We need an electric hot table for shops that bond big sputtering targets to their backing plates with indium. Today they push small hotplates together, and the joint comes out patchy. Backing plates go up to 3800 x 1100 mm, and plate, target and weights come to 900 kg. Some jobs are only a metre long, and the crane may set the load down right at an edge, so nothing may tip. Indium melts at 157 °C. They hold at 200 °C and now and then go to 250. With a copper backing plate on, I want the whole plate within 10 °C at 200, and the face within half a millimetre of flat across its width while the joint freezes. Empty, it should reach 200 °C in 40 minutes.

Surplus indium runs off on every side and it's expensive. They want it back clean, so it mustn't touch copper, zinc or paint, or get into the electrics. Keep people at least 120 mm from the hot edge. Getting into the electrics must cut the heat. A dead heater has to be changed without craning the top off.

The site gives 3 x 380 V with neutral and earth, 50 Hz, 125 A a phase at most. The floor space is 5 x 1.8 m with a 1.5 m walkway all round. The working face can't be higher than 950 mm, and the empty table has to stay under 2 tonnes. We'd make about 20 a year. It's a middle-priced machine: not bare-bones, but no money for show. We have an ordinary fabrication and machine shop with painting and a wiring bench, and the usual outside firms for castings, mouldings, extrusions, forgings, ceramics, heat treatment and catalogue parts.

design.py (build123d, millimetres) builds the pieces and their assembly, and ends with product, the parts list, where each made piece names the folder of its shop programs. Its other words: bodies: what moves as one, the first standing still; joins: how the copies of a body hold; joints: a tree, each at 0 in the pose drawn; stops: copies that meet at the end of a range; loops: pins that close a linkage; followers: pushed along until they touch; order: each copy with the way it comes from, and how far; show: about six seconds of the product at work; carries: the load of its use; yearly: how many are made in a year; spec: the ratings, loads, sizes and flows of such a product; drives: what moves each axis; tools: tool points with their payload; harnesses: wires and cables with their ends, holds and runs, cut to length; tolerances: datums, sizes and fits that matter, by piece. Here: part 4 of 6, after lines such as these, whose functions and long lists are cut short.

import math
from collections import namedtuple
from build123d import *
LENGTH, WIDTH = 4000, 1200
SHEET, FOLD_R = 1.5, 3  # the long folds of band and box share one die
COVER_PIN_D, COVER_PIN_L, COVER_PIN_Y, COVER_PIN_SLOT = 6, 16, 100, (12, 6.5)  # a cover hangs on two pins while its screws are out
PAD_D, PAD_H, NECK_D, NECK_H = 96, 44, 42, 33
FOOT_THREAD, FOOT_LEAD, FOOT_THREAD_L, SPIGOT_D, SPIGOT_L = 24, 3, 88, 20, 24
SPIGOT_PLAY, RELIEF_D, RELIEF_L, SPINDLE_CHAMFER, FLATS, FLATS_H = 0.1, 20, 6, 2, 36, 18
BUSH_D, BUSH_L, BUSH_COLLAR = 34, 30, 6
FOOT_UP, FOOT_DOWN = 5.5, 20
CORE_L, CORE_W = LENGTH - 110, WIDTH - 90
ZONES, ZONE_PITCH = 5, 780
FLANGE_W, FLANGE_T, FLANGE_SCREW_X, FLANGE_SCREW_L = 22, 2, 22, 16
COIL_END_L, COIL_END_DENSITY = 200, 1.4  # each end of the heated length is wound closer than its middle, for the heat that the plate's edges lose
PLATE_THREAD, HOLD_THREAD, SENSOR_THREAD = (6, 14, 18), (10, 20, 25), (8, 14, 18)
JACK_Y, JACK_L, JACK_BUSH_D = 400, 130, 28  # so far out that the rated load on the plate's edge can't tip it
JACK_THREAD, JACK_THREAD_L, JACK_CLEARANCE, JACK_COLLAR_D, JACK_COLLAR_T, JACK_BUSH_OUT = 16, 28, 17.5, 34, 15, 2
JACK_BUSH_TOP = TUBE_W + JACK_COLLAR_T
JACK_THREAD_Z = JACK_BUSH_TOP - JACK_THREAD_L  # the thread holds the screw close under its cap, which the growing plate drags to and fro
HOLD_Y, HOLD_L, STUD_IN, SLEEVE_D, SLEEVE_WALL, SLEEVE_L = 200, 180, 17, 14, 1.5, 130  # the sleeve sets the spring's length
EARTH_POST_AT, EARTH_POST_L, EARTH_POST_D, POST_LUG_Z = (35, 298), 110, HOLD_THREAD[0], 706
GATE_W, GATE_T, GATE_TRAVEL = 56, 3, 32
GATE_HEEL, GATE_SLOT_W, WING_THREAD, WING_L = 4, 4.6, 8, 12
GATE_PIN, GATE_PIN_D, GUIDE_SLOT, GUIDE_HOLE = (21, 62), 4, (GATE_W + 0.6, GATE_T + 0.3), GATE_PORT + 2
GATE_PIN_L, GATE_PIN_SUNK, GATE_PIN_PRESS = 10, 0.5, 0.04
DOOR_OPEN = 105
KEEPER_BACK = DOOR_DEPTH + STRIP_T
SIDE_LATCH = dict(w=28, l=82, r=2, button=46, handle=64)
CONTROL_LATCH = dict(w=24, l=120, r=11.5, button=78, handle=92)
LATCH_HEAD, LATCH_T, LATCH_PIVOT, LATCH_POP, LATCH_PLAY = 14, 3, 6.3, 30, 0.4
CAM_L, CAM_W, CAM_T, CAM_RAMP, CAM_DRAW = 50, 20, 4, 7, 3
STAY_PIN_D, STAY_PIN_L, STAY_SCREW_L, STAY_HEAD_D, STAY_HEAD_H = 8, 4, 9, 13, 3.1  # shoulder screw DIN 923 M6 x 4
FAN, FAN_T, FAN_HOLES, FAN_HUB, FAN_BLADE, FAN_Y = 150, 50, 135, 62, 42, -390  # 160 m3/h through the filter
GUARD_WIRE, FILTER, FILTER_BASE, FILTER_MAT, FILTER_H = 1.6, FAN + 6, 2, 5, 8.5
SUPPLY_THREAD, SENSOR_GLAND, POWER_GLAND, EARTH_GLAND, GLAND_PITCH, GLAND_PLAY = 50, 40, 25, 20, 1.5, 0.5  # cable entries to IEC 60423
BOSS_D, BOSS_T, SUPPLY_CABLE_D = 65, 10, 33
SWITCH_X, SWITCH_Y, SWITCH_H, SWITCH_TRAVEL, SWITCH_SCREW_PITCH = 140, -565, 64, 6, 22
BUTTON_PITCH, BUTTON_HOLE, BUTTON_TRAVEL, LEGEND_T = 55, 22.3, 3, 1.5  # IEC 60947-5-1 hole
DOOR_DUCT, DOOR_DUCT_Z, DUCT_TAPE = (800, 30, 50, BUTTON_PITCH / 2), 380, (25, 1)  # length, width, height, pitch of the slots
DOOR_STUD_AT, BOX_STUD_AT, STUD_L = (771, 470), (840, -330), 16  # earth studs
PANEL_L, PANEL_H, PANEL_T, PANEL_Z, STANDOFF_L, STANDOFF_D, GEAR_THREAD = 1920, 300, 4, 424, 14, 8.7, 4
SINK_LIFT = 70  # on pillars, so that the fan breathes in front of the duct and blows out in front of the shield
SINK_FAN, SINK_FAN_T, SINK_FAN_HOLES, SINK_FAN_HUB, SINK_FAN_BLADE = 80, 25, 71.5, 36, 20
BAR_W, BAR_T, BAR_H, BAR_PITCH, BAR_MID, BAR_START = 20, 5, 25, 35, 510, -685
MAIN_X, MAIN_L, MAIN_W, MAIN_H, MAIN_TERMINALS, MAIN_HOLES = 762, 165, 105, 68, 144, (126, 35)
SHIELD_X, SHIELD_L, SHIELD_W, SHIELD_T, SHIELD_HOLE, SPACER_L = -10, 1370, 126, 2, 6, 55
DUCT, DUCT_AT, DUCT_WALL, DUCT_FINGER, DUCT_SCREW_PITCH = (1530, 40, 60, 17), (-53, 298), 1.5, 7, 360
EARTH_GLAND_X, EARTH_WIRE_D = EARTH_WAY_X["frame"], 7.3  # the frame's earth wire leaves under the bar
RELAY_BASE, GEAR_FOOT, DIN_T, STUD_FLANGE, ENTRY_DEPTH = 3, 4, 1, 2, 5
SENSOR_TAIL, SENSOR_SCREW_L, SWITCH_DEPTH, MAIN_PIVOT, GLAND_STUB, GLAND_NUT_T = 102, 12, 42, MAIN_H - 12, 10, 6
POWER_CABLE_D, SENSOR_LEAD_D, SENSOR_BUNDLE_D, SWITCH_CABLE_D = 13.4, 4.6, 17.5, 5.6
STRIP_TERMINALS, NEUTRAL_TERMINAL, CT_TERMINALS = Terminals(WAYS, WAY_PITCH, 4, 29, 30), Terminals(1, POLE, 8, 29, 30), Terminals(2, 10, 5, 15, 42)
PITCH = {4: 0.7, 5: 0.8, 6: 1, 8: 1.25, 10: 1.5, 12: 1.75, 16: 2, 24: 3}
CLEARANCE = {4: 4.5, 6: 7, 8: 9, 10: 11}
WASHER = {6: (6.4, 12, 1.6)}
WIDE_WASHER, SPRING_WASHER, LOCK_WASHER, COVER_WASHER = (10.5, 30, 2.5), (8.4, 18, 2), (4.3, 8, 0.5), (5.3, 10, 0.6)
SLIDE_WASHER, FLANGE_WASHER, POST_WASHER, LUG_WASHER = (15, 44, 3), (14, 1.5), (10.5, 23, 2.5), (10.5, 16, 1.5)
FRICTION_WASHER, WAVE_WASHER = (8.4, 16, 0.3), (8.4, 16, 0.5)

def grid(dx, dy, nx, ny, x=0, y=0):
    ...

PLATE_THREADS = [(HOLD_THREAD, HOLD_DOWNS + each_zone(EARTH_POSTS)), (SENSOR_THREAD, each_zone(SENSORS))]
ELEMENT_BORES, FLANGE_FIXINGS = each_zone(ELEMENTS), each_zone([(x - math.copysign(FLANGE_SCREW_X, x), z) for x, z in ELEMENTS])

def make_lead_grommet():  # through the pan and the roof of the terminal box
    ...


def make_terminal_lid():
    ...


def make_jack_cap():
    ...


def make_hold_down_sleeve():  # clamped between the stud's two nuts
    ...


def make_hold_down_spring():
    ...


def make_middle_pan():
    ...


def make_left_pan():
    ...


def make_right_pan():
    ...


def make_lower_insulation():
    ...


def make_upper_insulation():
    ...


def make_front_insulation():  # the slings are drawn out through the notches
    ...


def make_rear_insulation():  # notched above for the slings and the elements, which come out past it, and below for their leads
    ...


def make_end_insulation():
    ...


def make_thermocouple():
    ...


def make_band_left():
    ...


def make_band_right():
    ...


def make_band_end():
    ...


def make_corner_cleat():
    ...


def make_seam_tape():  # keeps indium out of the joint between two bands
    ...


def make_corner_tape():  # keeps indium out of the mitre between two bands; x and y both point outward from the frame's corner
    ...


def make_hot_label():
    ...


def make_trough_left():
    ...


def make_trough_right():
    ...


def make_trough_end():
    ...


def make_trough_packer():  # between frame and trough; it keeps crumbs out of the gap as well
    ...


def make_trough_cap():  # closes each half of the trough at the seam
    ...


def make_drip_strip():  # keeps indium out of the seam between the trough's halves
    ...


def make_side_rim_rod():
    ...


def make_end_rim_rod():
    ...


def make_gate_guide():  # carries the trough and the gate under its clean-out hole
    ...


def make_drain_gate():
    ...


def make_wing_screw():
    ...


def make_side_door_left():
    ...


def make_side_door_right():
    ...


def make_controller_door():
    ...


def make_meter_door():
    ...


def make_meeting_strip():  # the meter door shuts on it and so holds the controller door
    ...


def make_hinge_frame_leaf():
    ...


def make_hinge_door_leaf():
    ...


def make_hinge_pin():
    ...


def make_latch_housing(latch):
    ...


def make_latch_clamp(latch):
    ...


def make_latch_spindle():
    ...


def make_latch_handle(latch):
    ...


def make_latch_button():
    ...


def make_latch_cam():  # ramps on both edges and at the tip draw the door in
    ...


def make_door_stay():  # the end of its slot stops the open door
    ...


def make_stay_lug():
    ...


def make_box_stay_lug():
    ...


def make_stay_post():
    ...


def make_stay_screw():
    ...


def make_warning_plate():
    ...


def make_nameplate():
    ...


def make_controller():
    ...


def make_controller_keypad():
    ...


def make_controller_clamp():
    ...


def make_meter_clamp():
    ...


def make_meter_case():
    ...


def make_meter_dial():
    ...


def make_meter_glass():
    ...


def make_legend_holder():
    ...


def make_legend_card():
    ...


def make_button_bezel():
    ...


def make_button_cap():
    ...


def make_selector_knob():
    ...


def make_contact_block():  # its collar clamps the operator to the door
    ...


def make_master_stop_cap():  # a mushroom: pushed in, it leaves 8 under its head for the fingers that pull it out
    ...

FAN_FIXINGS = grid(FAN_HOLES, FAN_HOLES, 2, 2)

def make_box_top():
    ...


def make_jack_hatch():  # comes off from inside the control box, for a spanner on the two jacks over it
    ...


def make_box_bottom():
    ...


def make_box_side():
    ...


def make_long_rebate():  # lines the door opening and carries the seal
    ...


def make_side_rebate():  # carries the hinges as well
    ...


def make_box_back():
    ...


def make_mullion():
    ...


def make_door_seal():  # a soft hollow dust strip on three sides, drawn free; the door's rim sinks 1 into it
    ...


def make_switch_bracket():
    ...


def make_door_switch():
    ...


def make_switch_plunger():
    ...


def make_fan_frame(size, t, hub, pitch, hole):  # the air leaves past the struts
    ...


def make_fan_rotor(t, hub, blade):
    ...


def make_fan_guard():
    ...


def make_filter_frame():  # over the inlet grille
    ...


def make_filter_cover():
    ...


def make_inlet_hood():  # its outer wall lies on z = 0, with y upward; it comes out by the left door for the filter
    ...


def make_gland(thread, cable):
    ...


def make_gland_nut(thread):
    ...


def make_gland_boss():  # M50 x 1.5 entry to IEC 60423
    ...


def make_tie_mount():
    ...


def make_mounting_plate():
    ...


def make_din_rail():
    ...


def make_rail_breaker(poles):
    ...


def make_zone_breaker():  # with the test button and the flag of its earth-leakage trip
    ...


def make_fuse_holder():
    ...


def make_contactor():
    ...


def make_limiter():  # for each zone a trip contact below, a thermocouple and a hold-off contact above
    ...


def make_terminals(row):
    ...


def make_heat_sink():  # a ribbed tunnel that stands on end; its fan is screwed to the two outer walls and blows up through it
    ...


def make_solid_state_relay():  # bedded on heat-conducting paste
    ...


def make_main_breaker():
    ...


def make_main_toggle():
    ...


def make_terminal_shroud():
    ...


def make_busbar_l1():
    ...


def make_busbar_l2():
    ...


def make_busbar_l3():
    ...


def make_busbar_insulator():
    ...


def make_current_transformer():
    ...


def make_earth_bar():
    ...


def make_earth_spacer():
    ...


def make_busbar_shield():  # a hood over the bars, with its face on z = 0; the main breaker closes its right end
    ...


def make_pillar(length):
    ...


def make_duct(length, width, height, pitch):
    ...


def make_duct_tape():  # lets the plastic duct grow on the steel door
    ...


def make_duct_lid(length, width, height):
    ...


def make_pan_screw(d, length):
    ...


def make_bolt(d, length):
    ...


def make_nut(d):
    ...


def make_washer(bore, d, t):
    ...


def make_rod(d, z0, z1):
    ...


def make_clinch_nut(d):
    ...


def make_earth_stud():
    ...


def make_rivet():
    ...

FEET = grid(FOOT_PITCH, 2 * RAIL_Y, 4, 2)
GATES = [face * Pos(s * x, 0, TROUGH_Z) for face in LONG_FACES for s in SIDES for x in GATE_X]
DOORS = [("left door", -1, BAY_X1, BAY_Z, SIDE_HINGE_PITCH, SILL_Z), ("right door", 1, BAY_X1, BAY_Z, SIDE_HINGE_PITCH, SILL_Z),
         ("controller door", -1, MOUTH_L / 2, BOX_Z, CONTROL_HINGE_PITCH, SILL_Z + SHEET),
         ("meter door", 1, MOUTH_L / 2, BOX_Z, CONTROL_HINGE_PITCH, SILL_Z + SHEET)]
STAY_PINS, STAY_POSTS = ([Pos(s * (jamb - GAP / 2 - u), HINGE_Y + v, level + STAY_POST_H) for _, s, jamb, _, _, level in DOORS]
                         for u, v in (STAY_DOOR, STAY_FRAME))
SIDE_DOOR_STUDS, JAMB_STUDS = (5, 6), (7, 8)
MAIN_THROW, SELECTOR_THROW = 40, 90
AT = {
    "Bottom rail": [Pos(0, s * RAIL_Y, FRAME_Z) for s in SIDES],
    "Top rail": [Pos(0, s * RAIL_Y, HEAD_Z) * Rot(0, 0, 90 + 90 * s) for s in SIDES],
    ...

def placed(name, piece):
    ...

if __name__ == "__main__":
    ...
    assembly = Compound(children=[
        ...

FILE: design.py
        *placed("Roof screw", make_pan_screw(4.2, 9.5)),  # Roof screw
        *placed("Block screw", make_pan_screw(4.2, 13)),  # Block screw
        *placed("Lead grommet", make_lead_grommet()),  # Lead grommet
        *placed("Terminal lid", make_terminal_lid()),  # Terminal lid
        *placed("Lid screw", make_pan_screw(4.2, 9.5)),  # Lid screw
        *placed("Terminal gland", make_gland(POWER_GLAND, POWER_CABLE_D)),  # Terminal gland
        *placed("Terminal gland nut", make_gland_nut(POWER_GLAND)),  # Terminal gland nut
        *placed("Jack screw", make_bolt(JACK_THREAD, JACK_L)),  # Jack screw
        *placed("Jack nut", make_nut(JACK_THREAD)),  # Jack nut
        *placed("Jack cap", make_jack_cap()),  # Jack cap
        *placed("Hold-down stud", make_rod(HOLD_THREAD[0], -HOLD_L, 0)),  # Hold-down stud
        *placed("Jam washer", make_washer(*POST_WASHER)),  # Jam washer
        *placed("Jam nut", make_nut(HOLD_THREAD[0])),  # Jam nut
        *placed("Hold-down sleeve", make_hold_down_sleeve()),  # Hold-down sleeve
        *placed("Slide washer", make_washer(*SLIDE_WASHER)),  # Slide washer
        *placed("Hold-down spring", make_hold_down_spring()),  # Hold-down spring
        *placed("Hold-down washer", make_washer(*WIDE_WASHER)),  # Hold-down washer
        *placed("Hold-down nut", make_nut(HOLD_THREAD[0])),  # Hold-down nut
        *placed("Thermocouple", make_thermocouple()),  # Thermocouple
        *placed("Left pan", make_left_pan()),  # Left pan
        *placed("Middle pan", make_middle_pan()),  # Middle pan
        *placed("Right pan", make_right_pan()),  # Right pan
        *placed("Pan screw", make_pan_screw(6, 10)),  # Pan screw
        *placed("Pan clinch nut", make_clinch_nut(5)),  # Pan clinch nut
        *placed("Lower insulation", make_lower_insulation()),  # Lower insulation
        *placed("Upper insulation", make_upper_insulation()),  # Upper insulation
        *placed("Front insulation", make_front_insulation()),  # Front insulation
        *placed("Rear insulation", make_rear_insulation()),  # Rear insulation
        *placed("End insulation", make_end_insulation()),  # End insulation
        *placed("Band left", make_band_left()),  # Band left
        *placed("Band right", make_band_right()),  # Band right
        *placed("Seam tape", make_seam_tape()),  # Seam tape
        *placed("Band end", make_band_end()),  # Band end
        *placed("Band screw", make_pan_screw(5, 8)),  # Band screw
        *placed("Band clinch nut", make_clinch_nut(5)),  # Band clinch nut
        *placed("Corner cleat", make_corner_cleat()),  # Corner cleat
        *placed("Cleat screw", make_pan_screw(5, 8)),  # Cleat screw
        *placed("Corner tape", make_corner_tape()),  # Corner tape
        *placed("Hot label", make_hot_label()),  # Hot label
        *placed("Trough left", make_trough_left()),  # Trough left
        *placed("Trough right", make_trough_right()),  # Trough right
        *placed("Trough end", make_trough_end()),  # Trough end
        *placed("Trough cap", make_trough_cap()),  # Trough cap
        *placed("Drip strip", make_drip_strip()),  # Drip strip
        *placed("Side rim rod", make_side_rim_rod()),  # Side rim rod
        *placed("End rim rod", make_end_rim_rod()),  # End rim rod
        *placed("Trough packer", make_trough_packer()),  # Trough packer
        *placed("Trough screw", make_pan_screw(6, 10)),  # Trough screw
        *placed("Gate guide", make_gate_guide()),  # Gate guide
        *placed("Drain gate", make_drain_gate()),  # Drain gate
        *placed("Gate pin", make_washer(2.4, GATE_PIN_D + GATE_PIN_PRESS, GATE_PIN_L)),  # Gate pin
        *placed("Wing screw", make_wing_screw()),  # Wing screw
        *placed("Side door left", make_side_door_left()),  # Side door left
        *placed("Side door right", make_side_door_right()),  # Side door right
        *placed("Controller door", make_controller_door()),  # Controller door
        *placed("Meter door", make_meter_door()),  # Meter door
        *placed("Meeting strip", make_meeting_strip()),  # Meeting strip
        *placed("Hinge frame leaf", make_hinge_frame_leaf()),  # Hinge frame leaf
        *placed("Hinge door leaf", make_hinge_door_leaf()),  # Hinge door leaf
        *placed("Box hinge frame leaf", make_hinge_frame_leaf()),  # Box hinge frame leaf
        *placed("Box hinge door leaf", make_hinge_door_leaf()),  # Box hinge door leaf
        *placed("Hinge pin", make_hinge_pin()),  # Hinge pin
        *placed("Side latch housing", make_latch_housing(SIDE_LATCH)),  # Side latch housing
        *placed("Side latch clamp", make_latch_clamp(SIDE_LATCH)),  # Side latch clamp
        *placed("Side latch spindle", make_latch_spindle()),  # Side latch spindle
        *placed("Side latch handle", make_latch_handle(SIDE_LATCH)),  # Side latch handle
        *placed("Side latch button", make_latch_button()),  # Side latch button
        *placed("Side latch cam", make_latch_cam()),  # Side latch cam
        *placed("Centre latch housing", make_latch_housing(CONTROL_LATCH)),  # Centre latch housing
        *placed("Centre latch clamp", make_latch_clamp(CONTROL_LATCH)),  # Centre latch clamp
        *placed("Centre latch spindle", make_latch_spindle()),  # Centre latch spindle
        *placed("Centre latch handle", make_latch_handle(CONTROL_LATCH)),  # Centre latch handle
        *placed("Centre latch button", make_latch_button()),  # Centre latch button
        *placed("Centre latch cam", make_latch_cam()),  # Centre latch cam
        *placed("Cam screw", make_pan_screw(5, 10)),  # Cam screw
        *placed("Stay lug", make_stay_lug()),  # Stay lug
        *placed("Stay post", make_stay_post()),  # Stay post
        *placed("Box stay lug", make_box_stay_lug()),  # Box stay lug
        *placed("Box stay post", make_stay_post()),  # Box stay post
        *placed("Door stay", make_door_stay()),  # Door stay
        *placed("Stay screw", make_stay_screw()),  # Stay screw
        *placed("Stay friction washer", make_washer(*FRICTION_WASHER)),  # Stay friction washer
        *placed("Stay wave washer", make_washer(*WAVE_WASHER)),  # Stay wave washer
        *placed("Warning plate", make_warning_plate()),  # Warning plate
        *placed("Nameplate", make_nameplate()),  # Nameplate
        *placed("Nameplate rivet", make_rivet()),  # Nameplate rivet
        *placed("Controller", make_controller()),  # Controller
        *placed("Controller keypad", make_controller_keypad()),  # Controller keypad
        *placed("Controller clamp", make_controller_clamp()),  # Controller clamp
        *placed("Stop button bezel", make_button_bezel()),  # Stop button bezel
        *placed("Stop button cap", make_button_cap()),  # Stop button cap
        *placed("Stop contact block", make_contact_block()),  # Stop contact block
        *placed("Start button bezel", make_button_bezel()),  # Start button bezel
        *placed("Start button cap", make_button_cap()),  # Start button cap
        *placed("Start contact block", make_contact_block()),  # Start contact block
        *placed("Selector bezel", make_button_bezel()),  # Selector bezel
        *placed("Selector contact block", make_contact_block()),  # Selector contact block
        *placed("Selector knob", make_selector_knob()),  # Selector knob
        *placed("Legend holder", make_legend_holder()),  # Legend holder
        *placed("Legend card", make_legend_card()),  # Legend card
        *placed("Master stop bezel", make_button_bezel()),  # Master stop bezel
        *placed("Master stop cap", make_master_stop_cap()),  # Master stop cap
        *placed("Master stop contact block", make_contact_block()),  # Master stop contact block
        *placed("Ammeter case", make_meter_case()),  # Ammeter case
        *placed("Ammeter dial", make_meter_dial()),  # Ammeter dial
        *placed("Ammeter glass", make_meter_glass()),  # Ammeter glass
        *placed("Ammeter clamp", make_meter_clamp()),  # Ammeter clamp
        *placed("Voltmeter case", make_meter_case()),  # Voltmeter case
        *placed("Voltmeter dial", make_meter_dial()),  # Voltmeter dial
        *placed("Voltmeter glass", make_meter_glass()),  # Voltmeter glass
        *placed("Voltmeter clamp", make_meter_clamp()),  # Voltmeter clamp
        *placed("Door duct", make_duct(*DOOR_DUCT)),  # Door duct
        *placed("Door duct lid", make_duct_lid(*DOOR_DUCT[:3])),  # Door duct lid
        *placed("Duct tape", make_duct_tape()),  # Duct tape
        *placed("Door tie mount", make_tie_mount()),  # Door tie mount
        *placed("Wall tie mount", make_tie_mount()),  # Wall tie mount
        *placed("Floor tie mount", make_tie_mount()),  # Floor tie mount
        *placed("Earth stud", make_earth_stud()),  # Earth stud
        *placed("Earth washer", make_washer(*WASHER[6])),  # Earth washer
        *placed("Earth nut", make_nut(6)),  # Earth nut
        *placed("Box bottom", make_box_bottom()),  # Box bottom
        *placed("Box top", make_box_top()),  # Box top
        *placed("Hatch clinch nut", make_clinch_nut(5)),  # Hatch clinch nut
        *placed("Jack hatch", make_jack_hatch()),  # Jack hatch
        *placed("Hatch screw", make_pan_screw(5, 6)),  # Hatch screw
        *placed("Box side", make_box_side()),  # Box side
        *placed("Long rebate", make_long_rebate()),  # Long rebate
        *placed("Side rebate", make_side_rebate()),  # Side rebate
        *placed("Box back", make_box_back()),  # Box back
        *placed("Back screw", make_pan_screw(4.2, 9.5)),  # Back screw
        *placed("Box clinch nut", make_clinch_nut(6)),  # Box clinch nut
        *placed("Box screw", make_pan_screw(6, 10)),  # Box screw
        *placed("Mullion", make_mullion()),  # Mullion
        *placed("Door seal", make_door_seal()),  # Door seal
        *placed("Switch bracket", make_switch_bracket()),  # Switch bracket
        *placed("Door switch", make_door_switch()),  # Door switch
        *placed("Door switch plunger", make_switch_plunger()),  # Door switch plunger
        *placed("Switch screw", make_pan_screw(4, 10)),  # Switch screw
        *placed("Fan frame", make_fan_frame(FAN, FAN_T, FAN_HUB, FAN_HOLES, GEAR_THREAD)),  # Fan frame
        *placed("Fan rotor", make_fan_rotor(FAN_T, FAN_HUB, FAN_BLADE)),  # Fan rotor
        *placed("Fan screw", make_pan_screw(4, 10)),  # Fan screw
        *placed("Fan guard", make_fan_guard()),  # Fan guard
        *placed("Guard screw", make_pan_screw(4, 10)),  # Guard screw
        *placed("Filter frame", make_filter_frame()),  # Filter frame
        *placed("Filter mat", make_rod(FAN - 1, FILTER_BASE, FILTER_BASE + FILTER_MAT)),  # Filter mat
        *placed("Filter cover", make_filter_cover()),  # Filter cover
        *placed("Inlet hood", make_inlet_hood()),  # Inlet hood
        *placed("Hood clinch nut", make_clinch_nut(6)),  # Hood clinch nut
        *placed("Hood screw", make_pan_screw(6, 10)),  # Hood screw
        *placed("Supply gland", make_gland(SUPPLY_THREAD, SUPPLY_CABLE_D)),  # Supply gland
        *placed("Gland boss", make_gland_boss()),  # Gland boss
        *placed("Power gland", make_gland(POWER_GLAND, POWER_CABLE_D)),  # Power gland
        *placed("Power gland nut", make_gland_nut(POWER_GLAND)),  # Power gland nut
        *placed("Sensor gland", make_gland(SENSOR_GLAND, SENSOR_BUNDLE_D)),  # Sensor gland
        *placed("Sensor gland nut", make_gland_nut(SENSOR_GLAND)),  # Sensor gland nut
        *placed("Earth gland", make_gland(EARTH_GLAND, EARTH_WIRE_D)),  # Earth gland
        *placed("Earth gland nut", make_gland_nut(EARTH_GLAND)),  # Earth gland nut
        *placed("Standoff", make_washer(6, STANDOFF_D, STANDOFF_L)),  # Standoff
        *placed("Mounting plate", make_mounting_plate()),  # Mounting plate
        *placed("Mounting plate screw", make_pan_screw(6, 12)),  # Mounting plate screw
        *placed("DIN rail", make_din_rail()),  # DIN rail
        *placed("Zone breaker", make_zone_breaker()),  # Zone breaker
        *placed("Contactor", make_contactor()),  # Contactor
        *placed("Limiter", make_limiter()),  # Limiter
        *placed("Sink pillar", make_pillar(SINK_LIFT)),  # Sink pillar
        *placed("Heat sink", make_heat_sink()),  # Heat sink
        *placed("Sink fan frame", make_fan_frame(SINK_FAN, SINK_FAN_T, SINK_FAN_HUB, SINK_FAN_HOLES, CLEARANCE[4])),  # Sink fan frame
        *placed("Sink fan rotor", make_fan_rotor(SINK_FAN_T, SINK_FAN_HUB, SINK_FAN_BLADE)),  # Sink fan rotor
        *placed("Sink fan screw", make_pan_screw(4, 35)),  # Sink fan screw
        *placed("Solid-state relay", make_solid_state_relay()),  # Solid-state relay
        *placed("Relay screw", make_pan_screw(4, 10)),  # Relay screw
        *placed("Control terminals", make_terminals(STRIP_TERMINALS)),  # Control terminals
        *placed("Control breaker", make_rail_breaker(2)),  # Control breaker
        *placed("Fuse holder", make_fuse_holder()),  # Fuse holder
        *placed("Neutral terminal", make_terminals(NEUTRAL_TERMINAL)),  # Neutral terminal
        *placed("Main breaker", make_main_breaker()),  # Main breaker
        *placed("Main breaker toggle", make_main_toggle()),  # Main breaker toggle
        *placed("Terminal shroud", make_terminal_shroud()),  # Terminal shroud
        *placed("Main terminal washer", make_washer(*SPRING_WASHER)),  # Main terminal washer
        *placed("Main terminal bolt", make_bolt(8, 16)),  # Main terminal bolt
        *placed("Busbar L1", make_busbar_l1()),  # Busbar L1
        *placed("Busbar L2", make_busbar_l2()),  # Busbar L2
        *placed("Busbar L3", make_busbar_l3()),  # Busbar L3
        *placed("Busbar insulator", make_busbar_insulator()),  # Busbar insulator
        *placed("Insulator screw", make_pan_screw(6, 12)),  # Insulator screw
        *placed("Busbar screw", make_pan_screw(6, 12)),  # Busbar screw
        *placed("Lug screw", make_pan_screw(5, 10)),  # Lug screw
        *placed("Earth lug screw", make_pan_screw(6, 12)),  # Earth lug screw
        *placed("Current transformer", make_current_transformer()),  # Current transformer
        *placed("Earth bar spacer", make_earth_spacer()),  # Earth bar spacer
        *placed("Earth bar", make_earth_bar()),  # Earth bar
        *placed("Earth bar washer", make_washer(*LOCK_WASHER)),  # Earth bar washer
        *placed("Earth bar screw", make_pan_screw(4, 25)),  # Earth bar screw
        *placed("Shield spacer", make_pillar(SPACER_L)),  # Shield spacer
        *placed("Busbar shield", make_busbar_shield()),  # Busbar shield
        *placed("Shield screw", make_pan_screw(4, 10)),  # Shield screw
        *placed("Wiring duct", make_duct(*DUCT)),  # Wiring duct
        *placed("Wiring duct lid", make_duct_lid(*DUCT[:3])),  # Wiring duct lid
        *placed("Rail lock washer", make_washer(*LOCK_WASHER)),  # Rail lock washer
        *placed("Gear screw", make_pan_screw(4, 10)),  # Gear screw
    ])


# ======== The product
def every(*names):
    return [f"{name}-{i + 1}" for name in names for i in range(len(AT[name]))]


def place(copy):
    name, _, number = copy.rpartition("-")
    return AT[name][int(number) - 1]


def spot(copy, x=0, y=0, z=0):
    return [round(v, 3) for v in (place(copy) * Pos(x, y, z)).position]


def way_of(copy, way=(0, 0, 1)):
    """A direction of the piece, as that copy stands."""
    return [round(b - a) for a, b in zip(spot(copy), spot(copy, *way))]


def nearest(copy, *names):
    return min(every(*names), key=lambda other: (place(other).position - place(copy).position).length)


def joined(copies, how, *names):
    return [[copy, nearest(copy, *names), how] for copy in copies]


def put(copies, way, travel):
    return {"put": copies, "from": list(way), "travel": travel}


def put_own_way(copies, travel, way=(0, 0, 1)):
    """One step for each direction in which the copies' own axis points."""
    ways = {}
    for copy in copies:
        ways.setdefault(tuple(way_of(copy, way)), []).append(copy)
    return [put(group, direction, travel) for direction, group in ways.items()]


def made(material, finish, *names):
    return {name: {"folder": name.lower().replace(" ", "_").replace("-", "_"), "material": material, "finish": finish} for name in names}


def standard(size, *names, **more):
    return {name: {"bought": size, **more} for name in names}


def unit(name, material, finish, grams, threads=()):
    return {"bought": name, "material": material, "finish": finish, "grams": grams, **({"threads": threads} if threads else {})}


def threads(male, d, pitch, z0, z1, at=((0, 0),)):
    return [{"male": male, "d": d, "pitch": pitch, "from": [x, y, z0], "to": [x, y, z1]} for x, y in at]


def hinge_parts(kind, paint):
    """The leaves are welded on, and painted with what carries them."""
    return {f"{kind} frame leaf": unit(HINGE, STEEL, paint, 17), f"{kind} door leaf": unit(HINGE, STEEL, paint, 14)}


def latch_parts(kind, name, button):
    return {f"{kind} latch housing": unit(name, "zinc", "chrome", 110), f"{kind} latch handle": unit(name, "zinc", "chrome", 35),
            f"{kind} latch spindle": unit(name, "zinc", "chrome", 25, threads(False, 5, 0.8, -KEEPER_BACK - CAM_T, 10 - KEEPER_BACK)),
            f"{kind} latch button": unit(name, "ABS", button, 3), f"{kind} latch cam": unit(name, STEEL, ZINC, 25),
            f"{kind} latch clamp": unit(name, STEEL, ZINC, 30)}


def operator_parts(bezel, mover, block, name, colour):
    return {bezel: unit(name, CASE, BLACK_PLASTIC, 12, threads(True, 22, 1, 0, -18)), mover: unit(name, "PC V0", colour, 4),
            block: unit(name, CASE, DARK_PLASTIC, 35, threads(False, 22, 1, -SHEET, -12))}


def meter_parts(kind, name):
    return {f"{kind} case": unit(name, "ABS V0", "#161c2c plastic", 190), f"{kind} dial": unit(name, "aluminium 5052-H32", "#d5dde8 paint", 10),
            f"{kind} glass": unit(name, "PC", "clear", 8), f"{kind} clamp": unit(name, "ABS V0", BLACK_PLASTIC, 12)}


def gland_parts(piece, thread, grams, kind="cable gland", material="PA6", finish="grey plastic"):
    name = f"{kind} M{thread} x 1.5 with lock nut"
    return {piece: unit(name, material, finish, grams, threads(True, thread, GLAND_PITCH, 0, -GLAND_STUB)),
            f"{piece} nut": unit(name, material, finish, grams / 5, threads(False, thread, GLAND_PITCH, 0, GLAND_NUT_T))}


STEEL, DC01, GALVANISED, STAINLESS, CASE = "mild steel S235", "steel DC01", "galvanised steel DX51D", "stainless steel 304", "PA6-GF30 V0"
BLACK, PALE, ZINC, BRUSHED = "#1b1c1d paint", "#c6c5bd paint", "zinc steel", "stainless steel"
BLACK_PLASTIC, DARK_PLASTIC, GREY_PLASTIC, WHITE_PLASTIC, CERAMIC = "black plastic", "dark grey plastic", "grey plastic", "#e4e4df plastic", "#ece6d8 ceramic"
X, Y, Z = (1, 0, 0), (0, 1, 0), (0, 0, 1)
LEFT, FORE, UNDER = (-1, 0, 0), (0, -1, 0), (0, 0, -1)
HINGE = "weld-on butt hinge 50 x 8 with loose pin"
PANS = ("Left pan", "Middle pan", "Right pan")
MAIN_BREAKER = "moulded-case circuit breaker and isolator, 3 poles, 400 V 160 A"
DOOR_SWITCH = "door interlock plunger switch 250 V 6 A"
FAN_UNIT = "axial fan 150 x 50 with shaded-pole motor and M4 flange holes, 220 V 35 W, 2600 rpm"
SINK_FAN_UNIT = "axial fan 80 x 25 with shaded-pole motor, 220 V 12 W, 2400 rpm"

PIECES = {
    **made(STEEL, BLACK, "Bottom rail", "Top rail", "Bottom end rail", "Top end rail", "Post", "Bed rail", "Bed end", "Tube cap", "Lifting plug",
           "Floor bearer", "Zone bearer", "Centre bearer", "Jack bush", "Landing strip", "Door keeper", "Foot bush", "Foot pad",
           "Stay lug", "Stay post", "Cable riser", "Tie bar"),
    **made("steel C45", "blackened steel", "Foot spindle"),
    **made(DC01, BLACK, "Cabinet floor", "Rear cover", "End cover", "Side door left", "Side door right"),
    **made(DC01, PALE, "Box bottom", "Box top", "Box side", "Box back", "Long rebate", "Side rebate", "Controller door", "Meter door",
           "Meeting strip", "Switch bracket"),
    **made(STEEL, PALE, "Mullion", "Gland boss", "Box stay lug", "Box stay post"),
    **made(STEEL, ZINC, "Door stay"),
    **made(GALVANISED, ZINC, *PANS, "Mounting plate", "Terminal box", "Terminal lid", "Inlet hood", "Jack hatch"),
    **made(STAINLESS, BRUSHED, "Band left", "Band right", "Band end", "Corner cleat", "Trough left", "Trough right", "Trough end", "Trough cap",
           "Drip strip", "Side rim rod", "End rim rod", "Drain gate", "Element sheath", "Element nose", "Element flange", "Trough packer",
           "Centre dowel", "Hold-down sleeve", "Hold-down spring", "Gate guide"),  # the guides are masked when the frame is painted
    **made("aluminium 6061-T6", "aluminium", "Top plate"),
    **made("aluminium 6063-T6", "aluminium", "Heat sink"),
    **made("aluminium 5052-H32", "aluminium", "Nameplate"),
    **made("castable refractory ceramic", CERAMIC, "Element fill"),
    **made("ceramic steatite", CERAMIC, "End bead", "Jack cap"),
    **made("ceramic fibre board", CERAMIC, "Lower insulation", "Upper insulation", "Front insulation", "Rear insulation", "End insulation"),
    **made("copper ETP", "copper", "Busbar L1", "Busbar L2", "Busbar L3", "Earth bar"),
    **made("PC V0", "clear", "Busbar shield"),

    **standard("ISO7045 M4x10", "Switch screw", "Fan screw", "Guard screw", "Relay screw", "Shield screw", "Gear screw"),
    **standard("ISO7045 M4x25", "Earth bar screw"),
    **standard("ISO7045 M4x35", "Sink fan screw"),
    **standard("ISO7045 M5x6", "Hatch screw"),
    **standard("ISO7045 M5x8", "Cover screw"),
    **standard("ISO7045 M5x8", "Band screw", "Cleat screw", material=STAINLESS),
    **standard("ISO7045 M5x10", "Cam screw", "Lug screw"),  # each with a captive spring washer
    **standard("ISO7045 M6x10", "Pan screw", "Box screw", "Hood screw"),
    **standard("ISO7045 M6x10", "Trough screw", material=STAINLESS),
    **standard("ISO7045 M6x12", "Mounting plate screw", "Insulator screw", "Busbar screw", "Earth lug screw"),  # each with a captive spring washer
    **standard("ISO7045 M6x20", "Tray screw"),
    **standard("TAPPING 4.2x9.5", "Back screw", "Lid screw", "Roof screw"),
    **standard("TAPPING 4.2x13", "Block screw"),
    **standard("ISO4017 M8x16", "Main terminal bolt"),
    **standard(f"ISO4017 M16x{JACK_L}", "Jack screw"),  # class 8.8
    **standard("ISO4032 M6", "Earth nut"),
    **standard("ISO4032 M10", "Earth back nut", "Earth lug nut", "Hold-down nut"),
    **standard("ISO4032 M10", "Earth post nut", "Jam nut", material=STAINLESS),  # on the hot plate
    **standard("ISO4032 M16", "Jack nut"),
    **standard("ISO4032 M24", "Foot nut", finish="blackened steel"),
    **standard("DIN137 M8", "Stay wave washer"),
    **standard("ISO7089 M6", "Earth washer"),
    **standard(f"ROD M{HOLD_THREAD[0]}x{HOLD_L}", "Hold-down stud", material=STAINLESS),
    **standard(f"ROD M{EARTH_POST_D}x{EARTH_POST_L}", "Earth post", material=STAINLESS),
    **standard(f"ISO2338 {COVER_PIN_D}x{COVER_PIN_L}", "Cover pin", material=STAINLESS),
    **standard("CLINCH M5", "Pan clinch nut", "Hatch clinch nut"),
    **standard("CLINCH M5", "Band clinch nut", material="stainless steel 420"),  # the hardened kind, for stainless sheet
    **standard("CLINCH M6", "Box clinch nut", "Hood clinch nut"),
    **standard(f"STANDOFF M6x{STANDOFF_L}", "Standoff"),
    **standard("RIVET 3x2", "Nameplate rivet"),

    "Slide washer": unit("wide washer ISO 7093 M14", STEEL, ZINC, 32),
    "Hold-down washer": unit("wide washer ISO 7093 M10", STEEL, ZINC, 12),
    "Thrust washer": unit("PTFE-faced bronze thrust washer 20 x 36 x 1.5", "phosphor bronze", "bronze", 9),
    "Foot circlip": unit("circlip DIN 471 20 x 1.2", "spring steel", "blackened steel", 1.5),
    "Cover grip": unit("snap-in pocket pull for a cut-out 100 x 32", "PA6", BLACK_PLASTIC, 18),
    "Stay friction washer": unit("bronze shim washer 8.4 x 16 x 0.3", "phosphor bronze", "bronze", 0.4),
    "Tray spacer": unit("spacer sleeve 16 x 8 for M6", STEEL, ZINC, 10),
    "Gate pin": unit("spring pin ISO 8752 4 x 10", "spring steel", "steel", 0.7),
    **{name: unit("serrated lock washer DIN 6798 A M4", "spring steel", ZINC, 0.15) for name in ("Rail lock washer", "Earth bar washer")},
    "Cover earth washer": unit("serrated lock washer DIN 6798 A M5", "spring steel", ZINC, 0.25),
    "Cable tray": unit("perforated cable tray 100 x 16, cut to 3880", GALVANISED, ZINC, 5600),
    "Flange screw": unit("pan head screw M6 x 16 with captive conical spring washer, DIN 6900-5", STAINLESS, BRUSHED, 7,
                         threads(True, 6, 1, 0, FLANGE_WASHER[1] - FLANGE_SCREW_L)),
    **{name: unit("conical spring washer DIN 6796 M10", STAINLESS, BRUSHED, 6.5) for name in ("Earth post washer", "Jam washer")},
    "Earth lug washer": unit("ribbed conical safety washer M10, 16 x 1.5", STAINLESS, BRUSHED, 1.3),
    "Main terminal washer": unit("conical spring washer DIN 6796 M8", STAINLESS, BRUSHED, 3),
    "Element coil": unit(f"resistance wire coil NiCr 80/20 with two nickel cold pins, 380 V 2400 W, wound {COIL_END_DENSITY} times as close over {COIL_END_L} at each end",
                         "nichrome", "steel", 21),
    "Terminal block": unit("steatite distribution block, 3 poles, each 1 x 10 and 4 x 4 mm2, 500 V 57 A", "ceramic steatite", CERAMIC, 210),
    "Lead grommet": unit("silicone grommet for a 32 hole in 3.5 of sheet, bore 25", "silicone", "#a5482e rubber", 4),
    "Thermocouple": unit("screw-in thermocouple type K, M8, sprung insulated tip, with screened lead", STAINLESS, BRUSHED, 55, threads(True, 8, 1.25, 0, SENSOR_SCREW_L)),
    "Seam tape": unit("self-adhesive polyimide tape 55 wide", "polyimide", "#8a5f3c plastic", 3),
    "Corner tape": unit("self-adhesive polyimide tape 55 wide, cut to a corner piece", "polyimide", "#8a5f3c plastic", 1),
    "Hot label": unit("self-adhesive hot-surface label, polyimide", "polyimide", "#e8e070 plastic", 0.4),
    "Warning plate": unit("self-adhesive warning triangle 115", "PET", "#d8b81c plastic", 2),
    "Wing screw": unit("wing screw DIN 316 M8 x 12", STAINLESS, BRUSHED, 18, threads(True, WING_THREAD, PITCH[WING_THREAD], 0, -WING_L)),
    "Stay screw": unit("shoulder screw DIN 923 M6 x 4, with locking patch", STEEL, ZINC, 6, threads(True, 6, 1, 0, -STAY_SCREW_L)),
    "Earth stud": unit("flanged weld stud M6 x 16", STEEL, "copper", 5, threads(True, 6, 1, STUD_FLANGE, STUD_L)),
    **hinge_parts("Hinge", BLACK), **hinge_parts("Box hinge", PALE),
    "Hinge pin": unit(HINGE, STEEL, ZINC, 5),
    **latch_parts("Side", "push-button swing-handle cam latch 28 x 82", "#a81822 plastic"),
    **latch_parts("Centre", "push-button swing-handle cam latch 24 x 120, with key lock", "#14466e plastic"),
    "Controller": unit(CONTROLLER := "PID temperature controller 48 x 96, type K, relay drive and alarm outputs, 220 V 5 W", "PC-ABS V0", "#232e33 plastic", 200),
    "Controller keypad": unit(CONTROLLER, "PET", "#5f6b6c plastic", 2),
    "Controller clamp": unit(CONTROLLER, "PC-ABS V0", WHITE_PLASTIC, 12),
    **operator_parts("Stop button bezel", "Stop button cap", "Stop contact block", "spring-return push button 22 mm, 1 NC, red alarm lamp 220 V", "#5e1018 plastic"),
    **operator_parts("Start button bezel", "Start button cap", "Start contact block", "spring-return push button 22 mm, 1 NO, green lamp 220 V", "#2fcf72 plastic"),
    **operator_parts("Selector bezel", "Selector knob", "Selector contact block", "selector switch 22 mm, 2 detented positions, 1 NO, 220 V", BLACK_PLASTIC),
    "Legend holder": unit(LEGEND := "legend holder 30 x 50 with card, for 22 mm operators", "ABS", BLACK_PLASTIC, 1.5),
    "Legend card": unit(LEGEND, "ABS", "#cfc79c plastic", 0.2),
    **operator_parts("Master stop bezel", "Master stop cap", "Master stop contact block",
                     "latching stop button 22 mm, push-pull detent, 1 NC, amber power lamp 220 V", "#f5820f plastic"),
    **meter_parts("Ammeter", "moving-iron panel ammeter 150/5 A, cut-out 76 x 76"),
    **meter_parts("Voltmeter", "moving-iron panel voltmeter 450 V, cut-out 76 x 76"),
    "Door duct": unit(SMALL_DUCT := "slotted wiring duct 30 x 50 with lid", "PVC", GREY_PLASTIC, 110),
    "Door duct lid": unit(SMALL_DUCT, "PVC", GREY_PLASTIC, 60),
    "Wiring duct": unit(LARGE_DUCT := "slotted wiring duct 40 x 60 with lid", "PVC", GREY_PLASTIC, 400),
    "Wiring duct lid": unit(LARGE_DUCT, "PVC", GREY_PLASTIC, 180),
    "Door seal": unit("self-adhesive hollow EPDM sponge profile 12 x 6.5", "rubber EPDM", "black rubber", 45),
    "Earth bar spacer": unit("brass spacer sleeve 10 x 10 for M4", "brass C360", "brass", 5),
    "Duct tape": unit("double-sided acrylic foam tape 25 x 1", "foam", GREY_PLASTIC, 14),
    **{f"{where} tie mount": unit("self-adhesive cable tie mount 28 x 28", "PA6", WHITE_PLASTIC, 2) for where in ("Door", "Wall", "Floor")},
    "Door switch": unit(DOOR_SWITCH, CASE, BLACK_PLASTIC, 40, threads(False, 4, 0.7, 0, -12, grid(SWITCH_SCREW_PITCH, 0, 2, 1))),
    "Door switch plunger": unit(DOOR_SWITCH, "acetal (POM)", "red plastic", 3),
    "Fan frame": unit(FAN_UNIT, "aluminium A380", "black paint", 620, threads(False, 4, 0.7, 0, FAN_T, FAN_FIXINGS)),
    "Fan rotor": unit(FAN_UNIT, "PBT-GF30 V0", BLACK_PLASTIC, 260),
    "Sink fan frame": unit(SINK_FAN_UNIT, "aluminium A380", "black paint", 170),
    "Sink fan rotor": unit(SINK_FAN_UNIT, "PBT-GF30 V0", BLACK_PLASTIC, 60),
    "Fan guard": unit("wire finger guard for a 150 fan", STEEL, "chrome", 55),
    "Filter frame": unit(AIR_FILTER := "fan filter 150 with mat and clip-on cover", "ABS V0", BLACK_PLASTIC, 30),
    "Filter mat": unit(AIR_FILTER, "foam", DARK_PLASTIC, 3),
    "Filter cover": unit(AIR_FILTER, "ABS V0", BLACK_PLASTIC, 16),
    "Supply gland": unit("cable gland M50 x 1.5", "PA6", GREY_PLASTIC, 100, threads(True, SUPPLY_THREAD, GLAND_PITCH, 0, -GLAND_STUB)),
    **gland_parts("Power gland", POWER_GLAND, 20), **gland_parts("Earth gland", EARTH_GLAND, 10),
    **gland_parts("Sensor gland", SENSOR_GLAND, 60, "ten-hole cable gland"),
    **gland_parts("Terminal gland", POWER_GLAND, 70, "silicone-sealed brass cable gland", "brass C360", "nickel"),
    "DIN rail": unit("top-hat rail IEC 60715 TH 35-7.5, 125 long", STEEL, ZINC, 45),
    "Zone breaker": unit("residual-current circuit breaker with overcurrent trip (RCBO), 3 poles, 400 V C32 A, 30 mA type A", CASE, WHITE_PLASTIC, 380),
    "Control breaker": unit("miniature circuit breaker, 2 poles, 230 V C4 A", CASE, WHITE_PLASTIC, 220),
    "Fuse holder": unit("rail fuse holder, 2 poles, with fuses 10 x 38, 500 V 2 A", CASE, WHITE_PLASTIC, 120),
    "Contactor": unit("contactor, 3 poles and 1 NO, 400 V 32 A, coil 220 V with four terminals", CASE, DARK_PLASTIC, 540),
    "Limiter": unit("five-channel safety temperature limiter (thermal cut-out) and difference monitor, type K, a latching and a self-resetting contact "
                    "for each channel, 220 V 10 W", CASE, "#3c6ea5 plastic", 600),
    "Control terminals": unit("rail terminal strip, 14 ways and an earth terminal, plug-in bridges, 4 mm2, 500 V 32 A", CASE, GREY_PLASTIC, 240),
    "Neutral terminal": unit("rail terminal 35 mm2, 500 V 125 A", CASE, "#2f6fd0 plastic", 70),
    "Solid-state relay": unit("three-phase solid-state relay 480 V 60 A, input 4 to 32 V DC, with finger cover", CASE, BLACK_PLASTIC, 450),
    "Main breaker": unit(MAIN_BREAKER, "BMC", GREY_PLASTIC, 1900, threads(False, 8, 1.25, BAR_H, 8, grid(0, BAR_PITCH, 1, 3, -MAIN_TERMINALS / 2))),
    "Main breaker toggle": unit(MAIN_BREAKER, CASE, BLACK_PLASTIC, 15),
    "Terminal shroud": unit(MAIN_BREAKER, CASE, DARK_PLASTIC, 15),

    "Busbar insulator": unit("standoff insulator 25 high, M6, 660 V", "BMC", "#a5281e plastic", 28, threads(False, 6, 1, 0, 11) + threads(False, 6, 1, BAR_H, BAR_H - 11)),
    "Current transformer": unit("current transformer 150/5 A, window 21 x 11", "PC V0", BLACK_PLASTIC, 220),
    "Shield spacer": unit("insulating spacer M4 x 55, male and female", CASE, WHITE_PLASTIC, 6,
                          threads(True, 4, 0.7, 0, -6) + threads(False, 4, 0.7, SPACER_L, SPACER_L - 10)),
    "Sink pillar": unit("steel spacer M4 x 70, male and female", STEEL, ZINC, 30,
                        threads(True, 4, 0.7, 0, -6) + threads(False, 4, 0.7, SINK_LIFT, SINK_LIFT - 10)),
}
PIECES["Foot bush"]["threads"] = threads(False, FOOT_THREAD, FOOT_LEAD, -BUSH_COLLAR, BUSH_L)
PIECES["Jack bush"]["threads"] = threads(False, JACK_THREAD, PITCH[JACK_THREAD], JACK_THREAD_Z, JACK_BUSH_TOP)
PIECES["Gland boss"]["threads"] = threads(False, SUPPLY_THREAD, GLAND_PITCH, 0, BOSS_T)
PIECES["Top plate"]["threads"] = [*(hole for (d, depth, _), at in PLATE_THREADS for hole in threads(False, d, PITCH[d], 0, depth, at)),
                                  *({"male": False, "d": PLATE_THREAD[0], "pitch": PITCH[PLATE_THREAD[0]], "from": [x, CORE_W / 2, z],
                                     "to": [x, CORE_W / 2 - PLATE_THREAD[1], z]} for x, z in FLANGE_FIXINGS)]
PIECES["Foot spindle"]["threads"] = threads(True, FOOT_THREAD, FOOT_LEAD, NECK_H + RELIEF_L, NECK_H + FOOT_THREAD_L)

LATCHES = [("left", "Side", 1, "left door", 90), ("right", "Side", 2, "right door", -90), ("centre", "Centre", 1, "meter door", -90)]
LEAVES, LUGS = every("Hinge door leaf", "Box hinge door leaf"), every("Stay lug", "Box stay lug")
EARTH_POINT = ("Earth stud", "Earth washer", "Earth nut")
ON_CONTROL_DOOR = ("Duct tape", "Door duct", "Door duct lid", "Door tie mount", *EARTH_POINT)
METER_PARTS = [f"{kind} {part}" for part in ("case", "dial", "glass", "clamp") for kind in ("Ammeter", "Voltmeter")]
BODIES = {
    "frame": [],
    "left door": ["Side door left-1", *LEAVES[0:2], LUGS[0], "Stay screw-1", "Side latch housing-1", "Side latch clamp-1",
                  *(f"{name}-{SIDE_DOOR_STUDS[0]}" for name in EARTH_POINT)],
    "right door": ["Side door right-1", *LEAVES[2:4], LUGS[1], "Stay screw-2", "Side latch housing-2", "Side latch clamp-2",
                   *(f"{name}-{SIDE_DOOR_STUDS[1]}" for name in EARTH_POINT)],
    "controller door": ["Controller door-1", *LEAVES[4:6], LUGS[2], "Stay screw-3", *(f"{name}-1" for name in ON_CONTROL_DOOR),
                        *every("Meeting strip", "Controller", "Controller keypad", "Controller clamp", "Stop button bezel", "Stop contact block", "Start button bezel",
                               "Start contact block", "Selector bezel", "Selector contact block"),
                        *every("Legend holder")[:-1], *every("Legend card")[:-1], *every("Door tie mount")[2:]],
    "meter door": ["Meter door-1", *LEAVES[6:8], LUGS[3], "Stay screw-4", *(f"{name}-2" for name in ON_CONTROL_DOOR),
                   *every(*METER_PARTS, "Master stop bezel", "Master stop contact block", "Warning plate", "Nameplate", "Nameplate rivet",
                          "Centre latch housing", "Centre latch clamp"),
                   every("Legend holder")[-1], every("Legend card")[-1]],
}
JOINTS, STOPS, LOOPS = [], [], []


def joint(name, kind, on, copies, at, axis, limits=None, **more):
    BODIES.setdefault(name, copies)
    JOINTS.append({"name": name, "type": kind, "on": on, "moves": name, "at": at, "axis": list(axis), **({"range": limits} if limits else {}), **more})


def unlatched(latch):
    return {f"{latch[0]} handle": LATCH_POP, f"{latch[0]} latch": latch[4]}


DOOR_FREED = [unlatched(LATCHES[0]), unlatched(LATCHES[1]), {**unlatched(LATCHES[2]), "meter door": 30}, unlatched(LATCHES[2])]
DOOR_SHUT = [["Side door left-1", "Door keeper-1"], ["Side door right-1", "Door keeper-2"], ["Meeting strip-1", "Mullion-1"], ["Meter door-1", "Meeting strip-1"]]
for i, (door, side, *_) in enumerate(DOORS):
    joint(door, "hinge", "frame", None, spot(f"Hinge pin-{2 * i + 1}"), (0, 0, side), [0, DOOR_OPEN], after=DOOR_FREED[i],
          holds_by=[f"Stay friction washer-{i + 1}", f"Door stay-{i + 1}"])
    joint(f"{door} stay", "hinge", door, [f"Door stay-{i + 1}"], spot(f"Stay screw-{i + 1}"), Z)
    LOOPS.append({"between": [f"{door} stay", "frame"], "type": "slot", "at": spot(f"Stay screw-{i + 5}"), "axis": list(Z),
                  "along": list((STAY_POSTS[i].position - STAY_PINS[i].position).normalized())})
    STOPS += [{"joint": door, "at": 0, "between": DOOR_SHUT[i]}, {"joint": door, "at": DOOR_OPEN, "between": [f"Door stay-{i + 1}", f"Stay screw-{i + 5}"]}]
for i, (name, kind, n, door, turn) in enumerate(LATCHES):
    spindle, housing = f"{kind} latch spindle-{n}", f"{kind} latch housing-{n}"
    joint(f"{name} latch button", "slide", door, [f"{kind} latch button-{n}"], spot(f"{kind} latch button-{n}"), Y, [0, BUTTON_TRAVEL])
    joint(f"{name} latch", "hinge", door, [spindle, f"{kind} latch cam-{n}", f"Cam screw-{i + 1}"], spot(spindle), Y, sorted([0, turn]),
          after={f"{name} handle": LATCH_POP}, holds_by=[housing, spindle])
    joint(f"{name} handle", "hinge", f"{name} latch", [f"{kind} latch handle-{n}"], spot(spindle, z=LATCH_PIVOT), LEFT, [0, LATCH_POP],
          holds_by=[spindle, f"{kind} latch handle-{n}"])
for n in range(1, ZONES + 1):
    for kind in ("Stop", "Start"):
        joint(f"{kind.lower()} {n}", "slide", "controller door", [f"{kind} button cap-{n}"], spot(f"{kind} button cap-{n}"), Y, [0, BUTTON_TRAVEL])
    joint(f"selector {n}", "hinge", "controller door", [f"Selector knob-{n}"], spot(f"Selector knob-{n}"), Y, [-SELECTOR_THROW, 0],
          holds_by=[f"Selector bezel-{n}", f"Selector knob-{n}"])
    joint(f"sink fan {n}", "hinge", "frame", [f"Sink fan rotor-{n}"], spot(f"Sink fan rotor-{n}"), UNDER)
for n in range(1, len(GATES) + 1):
    gate, screw = f"Drain gate-{n}", f"Wing screw-{n}"
    joint(f"wing screw {n}", "screw", "frame", [screw], spot(screw), Z, [-180, 0], pitch=PITCH[WING_THREAD])
    joint(f"drain gate {n}", "slide", "frame", [gate], spot(gate), way_of(gate, Y), [0, GATE_TRAVEL], after={f"wing screw {n}": -180}, holds_by=[screw, gate])
    STOPS += [{"joint": f"drain gate {n}", "at": at, "between": [gate, f"Gate pin-{n}"]} for at in (0, GATE_TRAVEL)]
for n in range(1, len(FEET) + 1):  # the range is that of levelling, with the bush's whole thread engaged; 40 lower, a foot is out
    joint(f"foot {n}", "screw", "frame", [f"Foot spindle-{n}", f"Foot circlip-{n}"], spot(f"Foot bush-{n}"), Z,
          [-360 * FOOT_DOWN / FOOT_LEAD, 360 * FOOT_UP / FOOT_LEAD], pitch=FOOT_LEAD, after={f"foot nut {n}": -360 * FOOT_UP / FOOT_LEAD})
    joint(f"foot nut {n}", "screw", f"foot {n}", [f"Foot nut-{n}"], spot(f"Foot nut-{n}"), Z, [-360 * FOOT_UP / FOOT_LEAD, 0], pitch=FOOT_LEAD)
    joint(f"foot pad {n}", "hinge", f"foot {n}", [f"Foot pad-{n}", f"Thrust washer-{n}"], spot(f"Thrust washer-{n}"), Z)
for n in (1, 2):
    joint(f"fan {n}", "hinge", "frame", [f"Fan rotor-{n}"], spot(f"Fan rotor-{n}"), LEFT)
joint("master stop", "slide", "meter door", ["Master stop cap-1"], spot("Master stop cap-1"), Y, [0, BUTTON_TRAVEL],
      holds_by=["Master stop bezel-1", "Master stop cap-1"])
joint("main breaker", "hinge", "frame", ["Main breaker toggle-1"], spot("Main breaker toggle-1"), Z, [-MAIN_THROW, 0], holds_by=["Main breaker-1", "Main breaker toggle-1"])
for n, name in enumerate(("door switch", "door switch 2"), 1):
    joint(name, "slide", "frame", [f"Door switch plunger-{n}"], spot(f"Door switch-{n}"), FORE, [0, SWITCH_TRAVEL])

FRAME_LEAVES, POST_STAYS = every("Hinge frame leaf", "Box hinge frame leaf"), every("Stay post", "Box stay post")
LEFT_CAPS, RIGHT_CAPS = every("Trough cap")[1:3], every("Trough cap")[::3]
JOINS = [
    # Frame, floor, hinges and lugs: MIG, the dowel and the gate guides with 309 wire. Trough, control box and elements: TIG.
    # Meeting strip: spot welds. Earth studs: capacitor-discharge welds.
    *([copy, rail, "weld"] for copy in every("Bottom end rail", "Floor bearer") for rail in every("Bottom rail")),
    *([copy, rail, "weld"] for copy in every("Top end rail") for rail in every("Top rail")),
    *([copy, rail, "weld"] for copy in every("Bed end", "Zone bearer") for rail in every("Bed rail")),
    *(["Centre bearer-1", f"Zone bearer-{n}", "weld"] for n in (ZONES, ZONES + 1)),
    *joined(every("Post", "Foot bush") + POST_STAYS[:2], "weld", "Bottom rail"),
    *joined(every("Post", "Bed rail", "Lifting plug", "Gate guide"), "weld", "Top rail"),
    *joined(every("Bed end"), "weld", "Top end rail"),
    *joined(every("Tube cap"), "weld", "Bottom rail", "Bed rail"),
    *joined(every("Floor bearer"), "weld", "Cabinet floor"),
    *joined(every("Landing strip", "Door keeper") + FRAME_LEAVES[:4], "weld", "Post"),
    *joined(every("Jack bush", "Cable riser"), "weld", "Zone bearer"),
    *joined(every("Zone bearer"), "weld", "Tie bar"),
    ["Centre dowel-1", "Centre bearer-1", "weld"],
    *joined(["Earth stud-4"], "weld", "Floor bearer"),
    *joined([f"Earth stud-{n}" for n in JAMB_STUDS], "weld", "Post"),
    *joined([f"Earth stud-{n}" for n in SIDE_DOOR_STUDS], "weld", "Side door left", "Side door right"),
    *joined(every("Foot circlip"), "snap", "Foot spindle"),
    *joined(every("Cover pin"), "press", "Landing strip"),
    *joined(every("Cover grip"), "snap", "Rear cover", "End cover"),
    *joined(every("Hood clinch nut"), "press", "Cabinet floor"),
    *joined(every("Gate pin"), "press", "Gate guide"),
    *joined(every("Element nose", "Element flange"), "weld", "Element sheath"),
    *joined(every("End bead"), "glue", "Element sheath"),  # sealing cement
    *joined(every("Element fill"), "glue", "Element sheath"),
    *joined(every("Element coil"), "glue", "Element fill"),
    *joined(every("Pan clinch nut"), "press", *PANS),
    *joined(every("Lead grommet"), "snap", *PANS),
    *([nut, band, "press"] for nut, band in zip(every("Band clinch nut"), ["Band right-1", "Band left-1", "Band right-2", "Band left-2", *sorted(2 * every("Band end"))])),
    *joined(every("Lower insulation", "Front insulation", "Rear insulation", "End insulation"), "glue", *PANS),  # refractory cement
    *joined(every("Upper insulation"), "glue", "Lower insulation"),
    *joined(every("Seam tape") + every("Hot label")[:2], "glue", "Band left"),
    *joined(every("Seam tape") + every("Hot label")[2:], "glue", "Band right"),
    *([tape, band, "glue"] for tape, band in zip(every("Corner tape"), ["Band left-1", "Band left-2", "Band right-2", "Band right-1"])),
    *joined(every("Corner tape"), "glue", "Band end"),
    *([side, other, "weld"] for side, cap, end in (("Trough right-1", 1, 2), ("Trough left-1", 2, 1), ("Trough right-2", 3, 1), ("Trough left-2", 4, 2))
      for other in (f"Trough cap-{cap}", f"Side rim rod-{cap}", f"Trough end-{end}")),
    *joined(every("End rim rod"), "weld", "Trough end"),
    *([strip, cap, "weld"] for strip, cap in zip(every("Drip strip"), LEFT_CAPS)),
    *([side, deck, "weld"] for side in every("Box side") for deck in every("Box bottom", "Box top")),
    *joined(every("Long rebate", "Side rebate"), "weld", "Box bottom", "Box top", "Box side"),
    *([upright, rebate, "weld"] for upright in every("Side rebate", "Mullion") for rebate in every("Long rebate")),
    *joined(FRAME_LEAVES[4:], "weld", "Side rebate"),
    *joined(POST_STAYS[2:] + every("Switch bracket", "Gland boss") + ["Earth stud-3"], "weld", "Box bottom"),
    *joined(POST_STAYS[2:], "weld", "Long rebate"),
    *joined(every("Door seal"), "glue", "Long rebate"),
    *joined(every("Wall tie mount"), "glue", "Box side"),
    *joined(every("Floor tie mount"), "glue", "Box bottom"),
    *joined(every("Box clinch nut"), "press", "Box bottom"),
    *joined(every("Hatch clinch nut"), "press", "Box top"),
    *joined(every("Standoff"), "press", "Box back"),
    *([copy, BODIES[door[0]][0], "weld"] for i, door in enumerate(DOORS) for copy in (*LEAVES[2 * i:2 * i + 2], LUGS[i])),
    ["Meeting strip-1", "Controller door-1", "weld"],
    *joined(every("Earth stud")[:2], "weld", "Controller door", "Meter door"),
    *joined(every("Duct tape", "Warning plate", "Door tie mount"), "glue", "Controller door", "Meter door"),
    *joined(every("Door duct"), "glue", "Duct tape"),
    *joined(every("Zone breaker", "Contactor", "Limiter", "Control terminals", "Control breaker", "Fuse holder", "Neutral terminal"), "snap", "DIN rail"),
    *joined(every("Controller clamp", "Ammeter clamp", "Voltmeter clamp"), "snap", "Controller", "Ammeter case", "Voltmeter case"),
    *joined(every("Ammeter glass", "Voltmeter glass", "Ammeter dial", "Voltmeter dial", "Controller keypad"), "glue", "Controller", "Ammeter case", "Voltmeter case"),
]


def of(copies, *names):
    return [copy for copy in copies if copy.rpartition("-")[0] in names]


def pressed_into(sheet):
    return [a for a, b, how in JOINS if b == sheet and how == "press"]


def element_group(n):
    return {"group": f"element {n}", "steps": [{"put": [f"Element sheath-{n}"]}, put([f"Element nose-{n}"], FORE, 20), put([f"Element flange-{n}"], Y, 20),
                                               put([f"Element coil-{n}"], Y, CORE_W), {"put": [f"Element fill-{n}"], "in_place": "poured"},
                                               put([f"End bead-{n}"], Y, 20)]}


def from_inside(copies, *aside):
    """In through the open end of the cabinet, past the risers, then up into the bed."""
    return {"put": copies, "path": [[0, 0, -230], *aside, [LENGTH, 0, 0]]}


def terminal_box_steps(n):
    """A box gets its gland on the bench, and goes up over the earth post."""
    return [{"group": f"terminal box {n}", "steps": [{"put": [f"Terminal box-{n}"]}, put([f"Terminal gland-{n}"], FORE, 20), put([f"Terminal gland nut-{n}"], Y, 20)]},
            from_inside([f"@terminal box {n}"])]
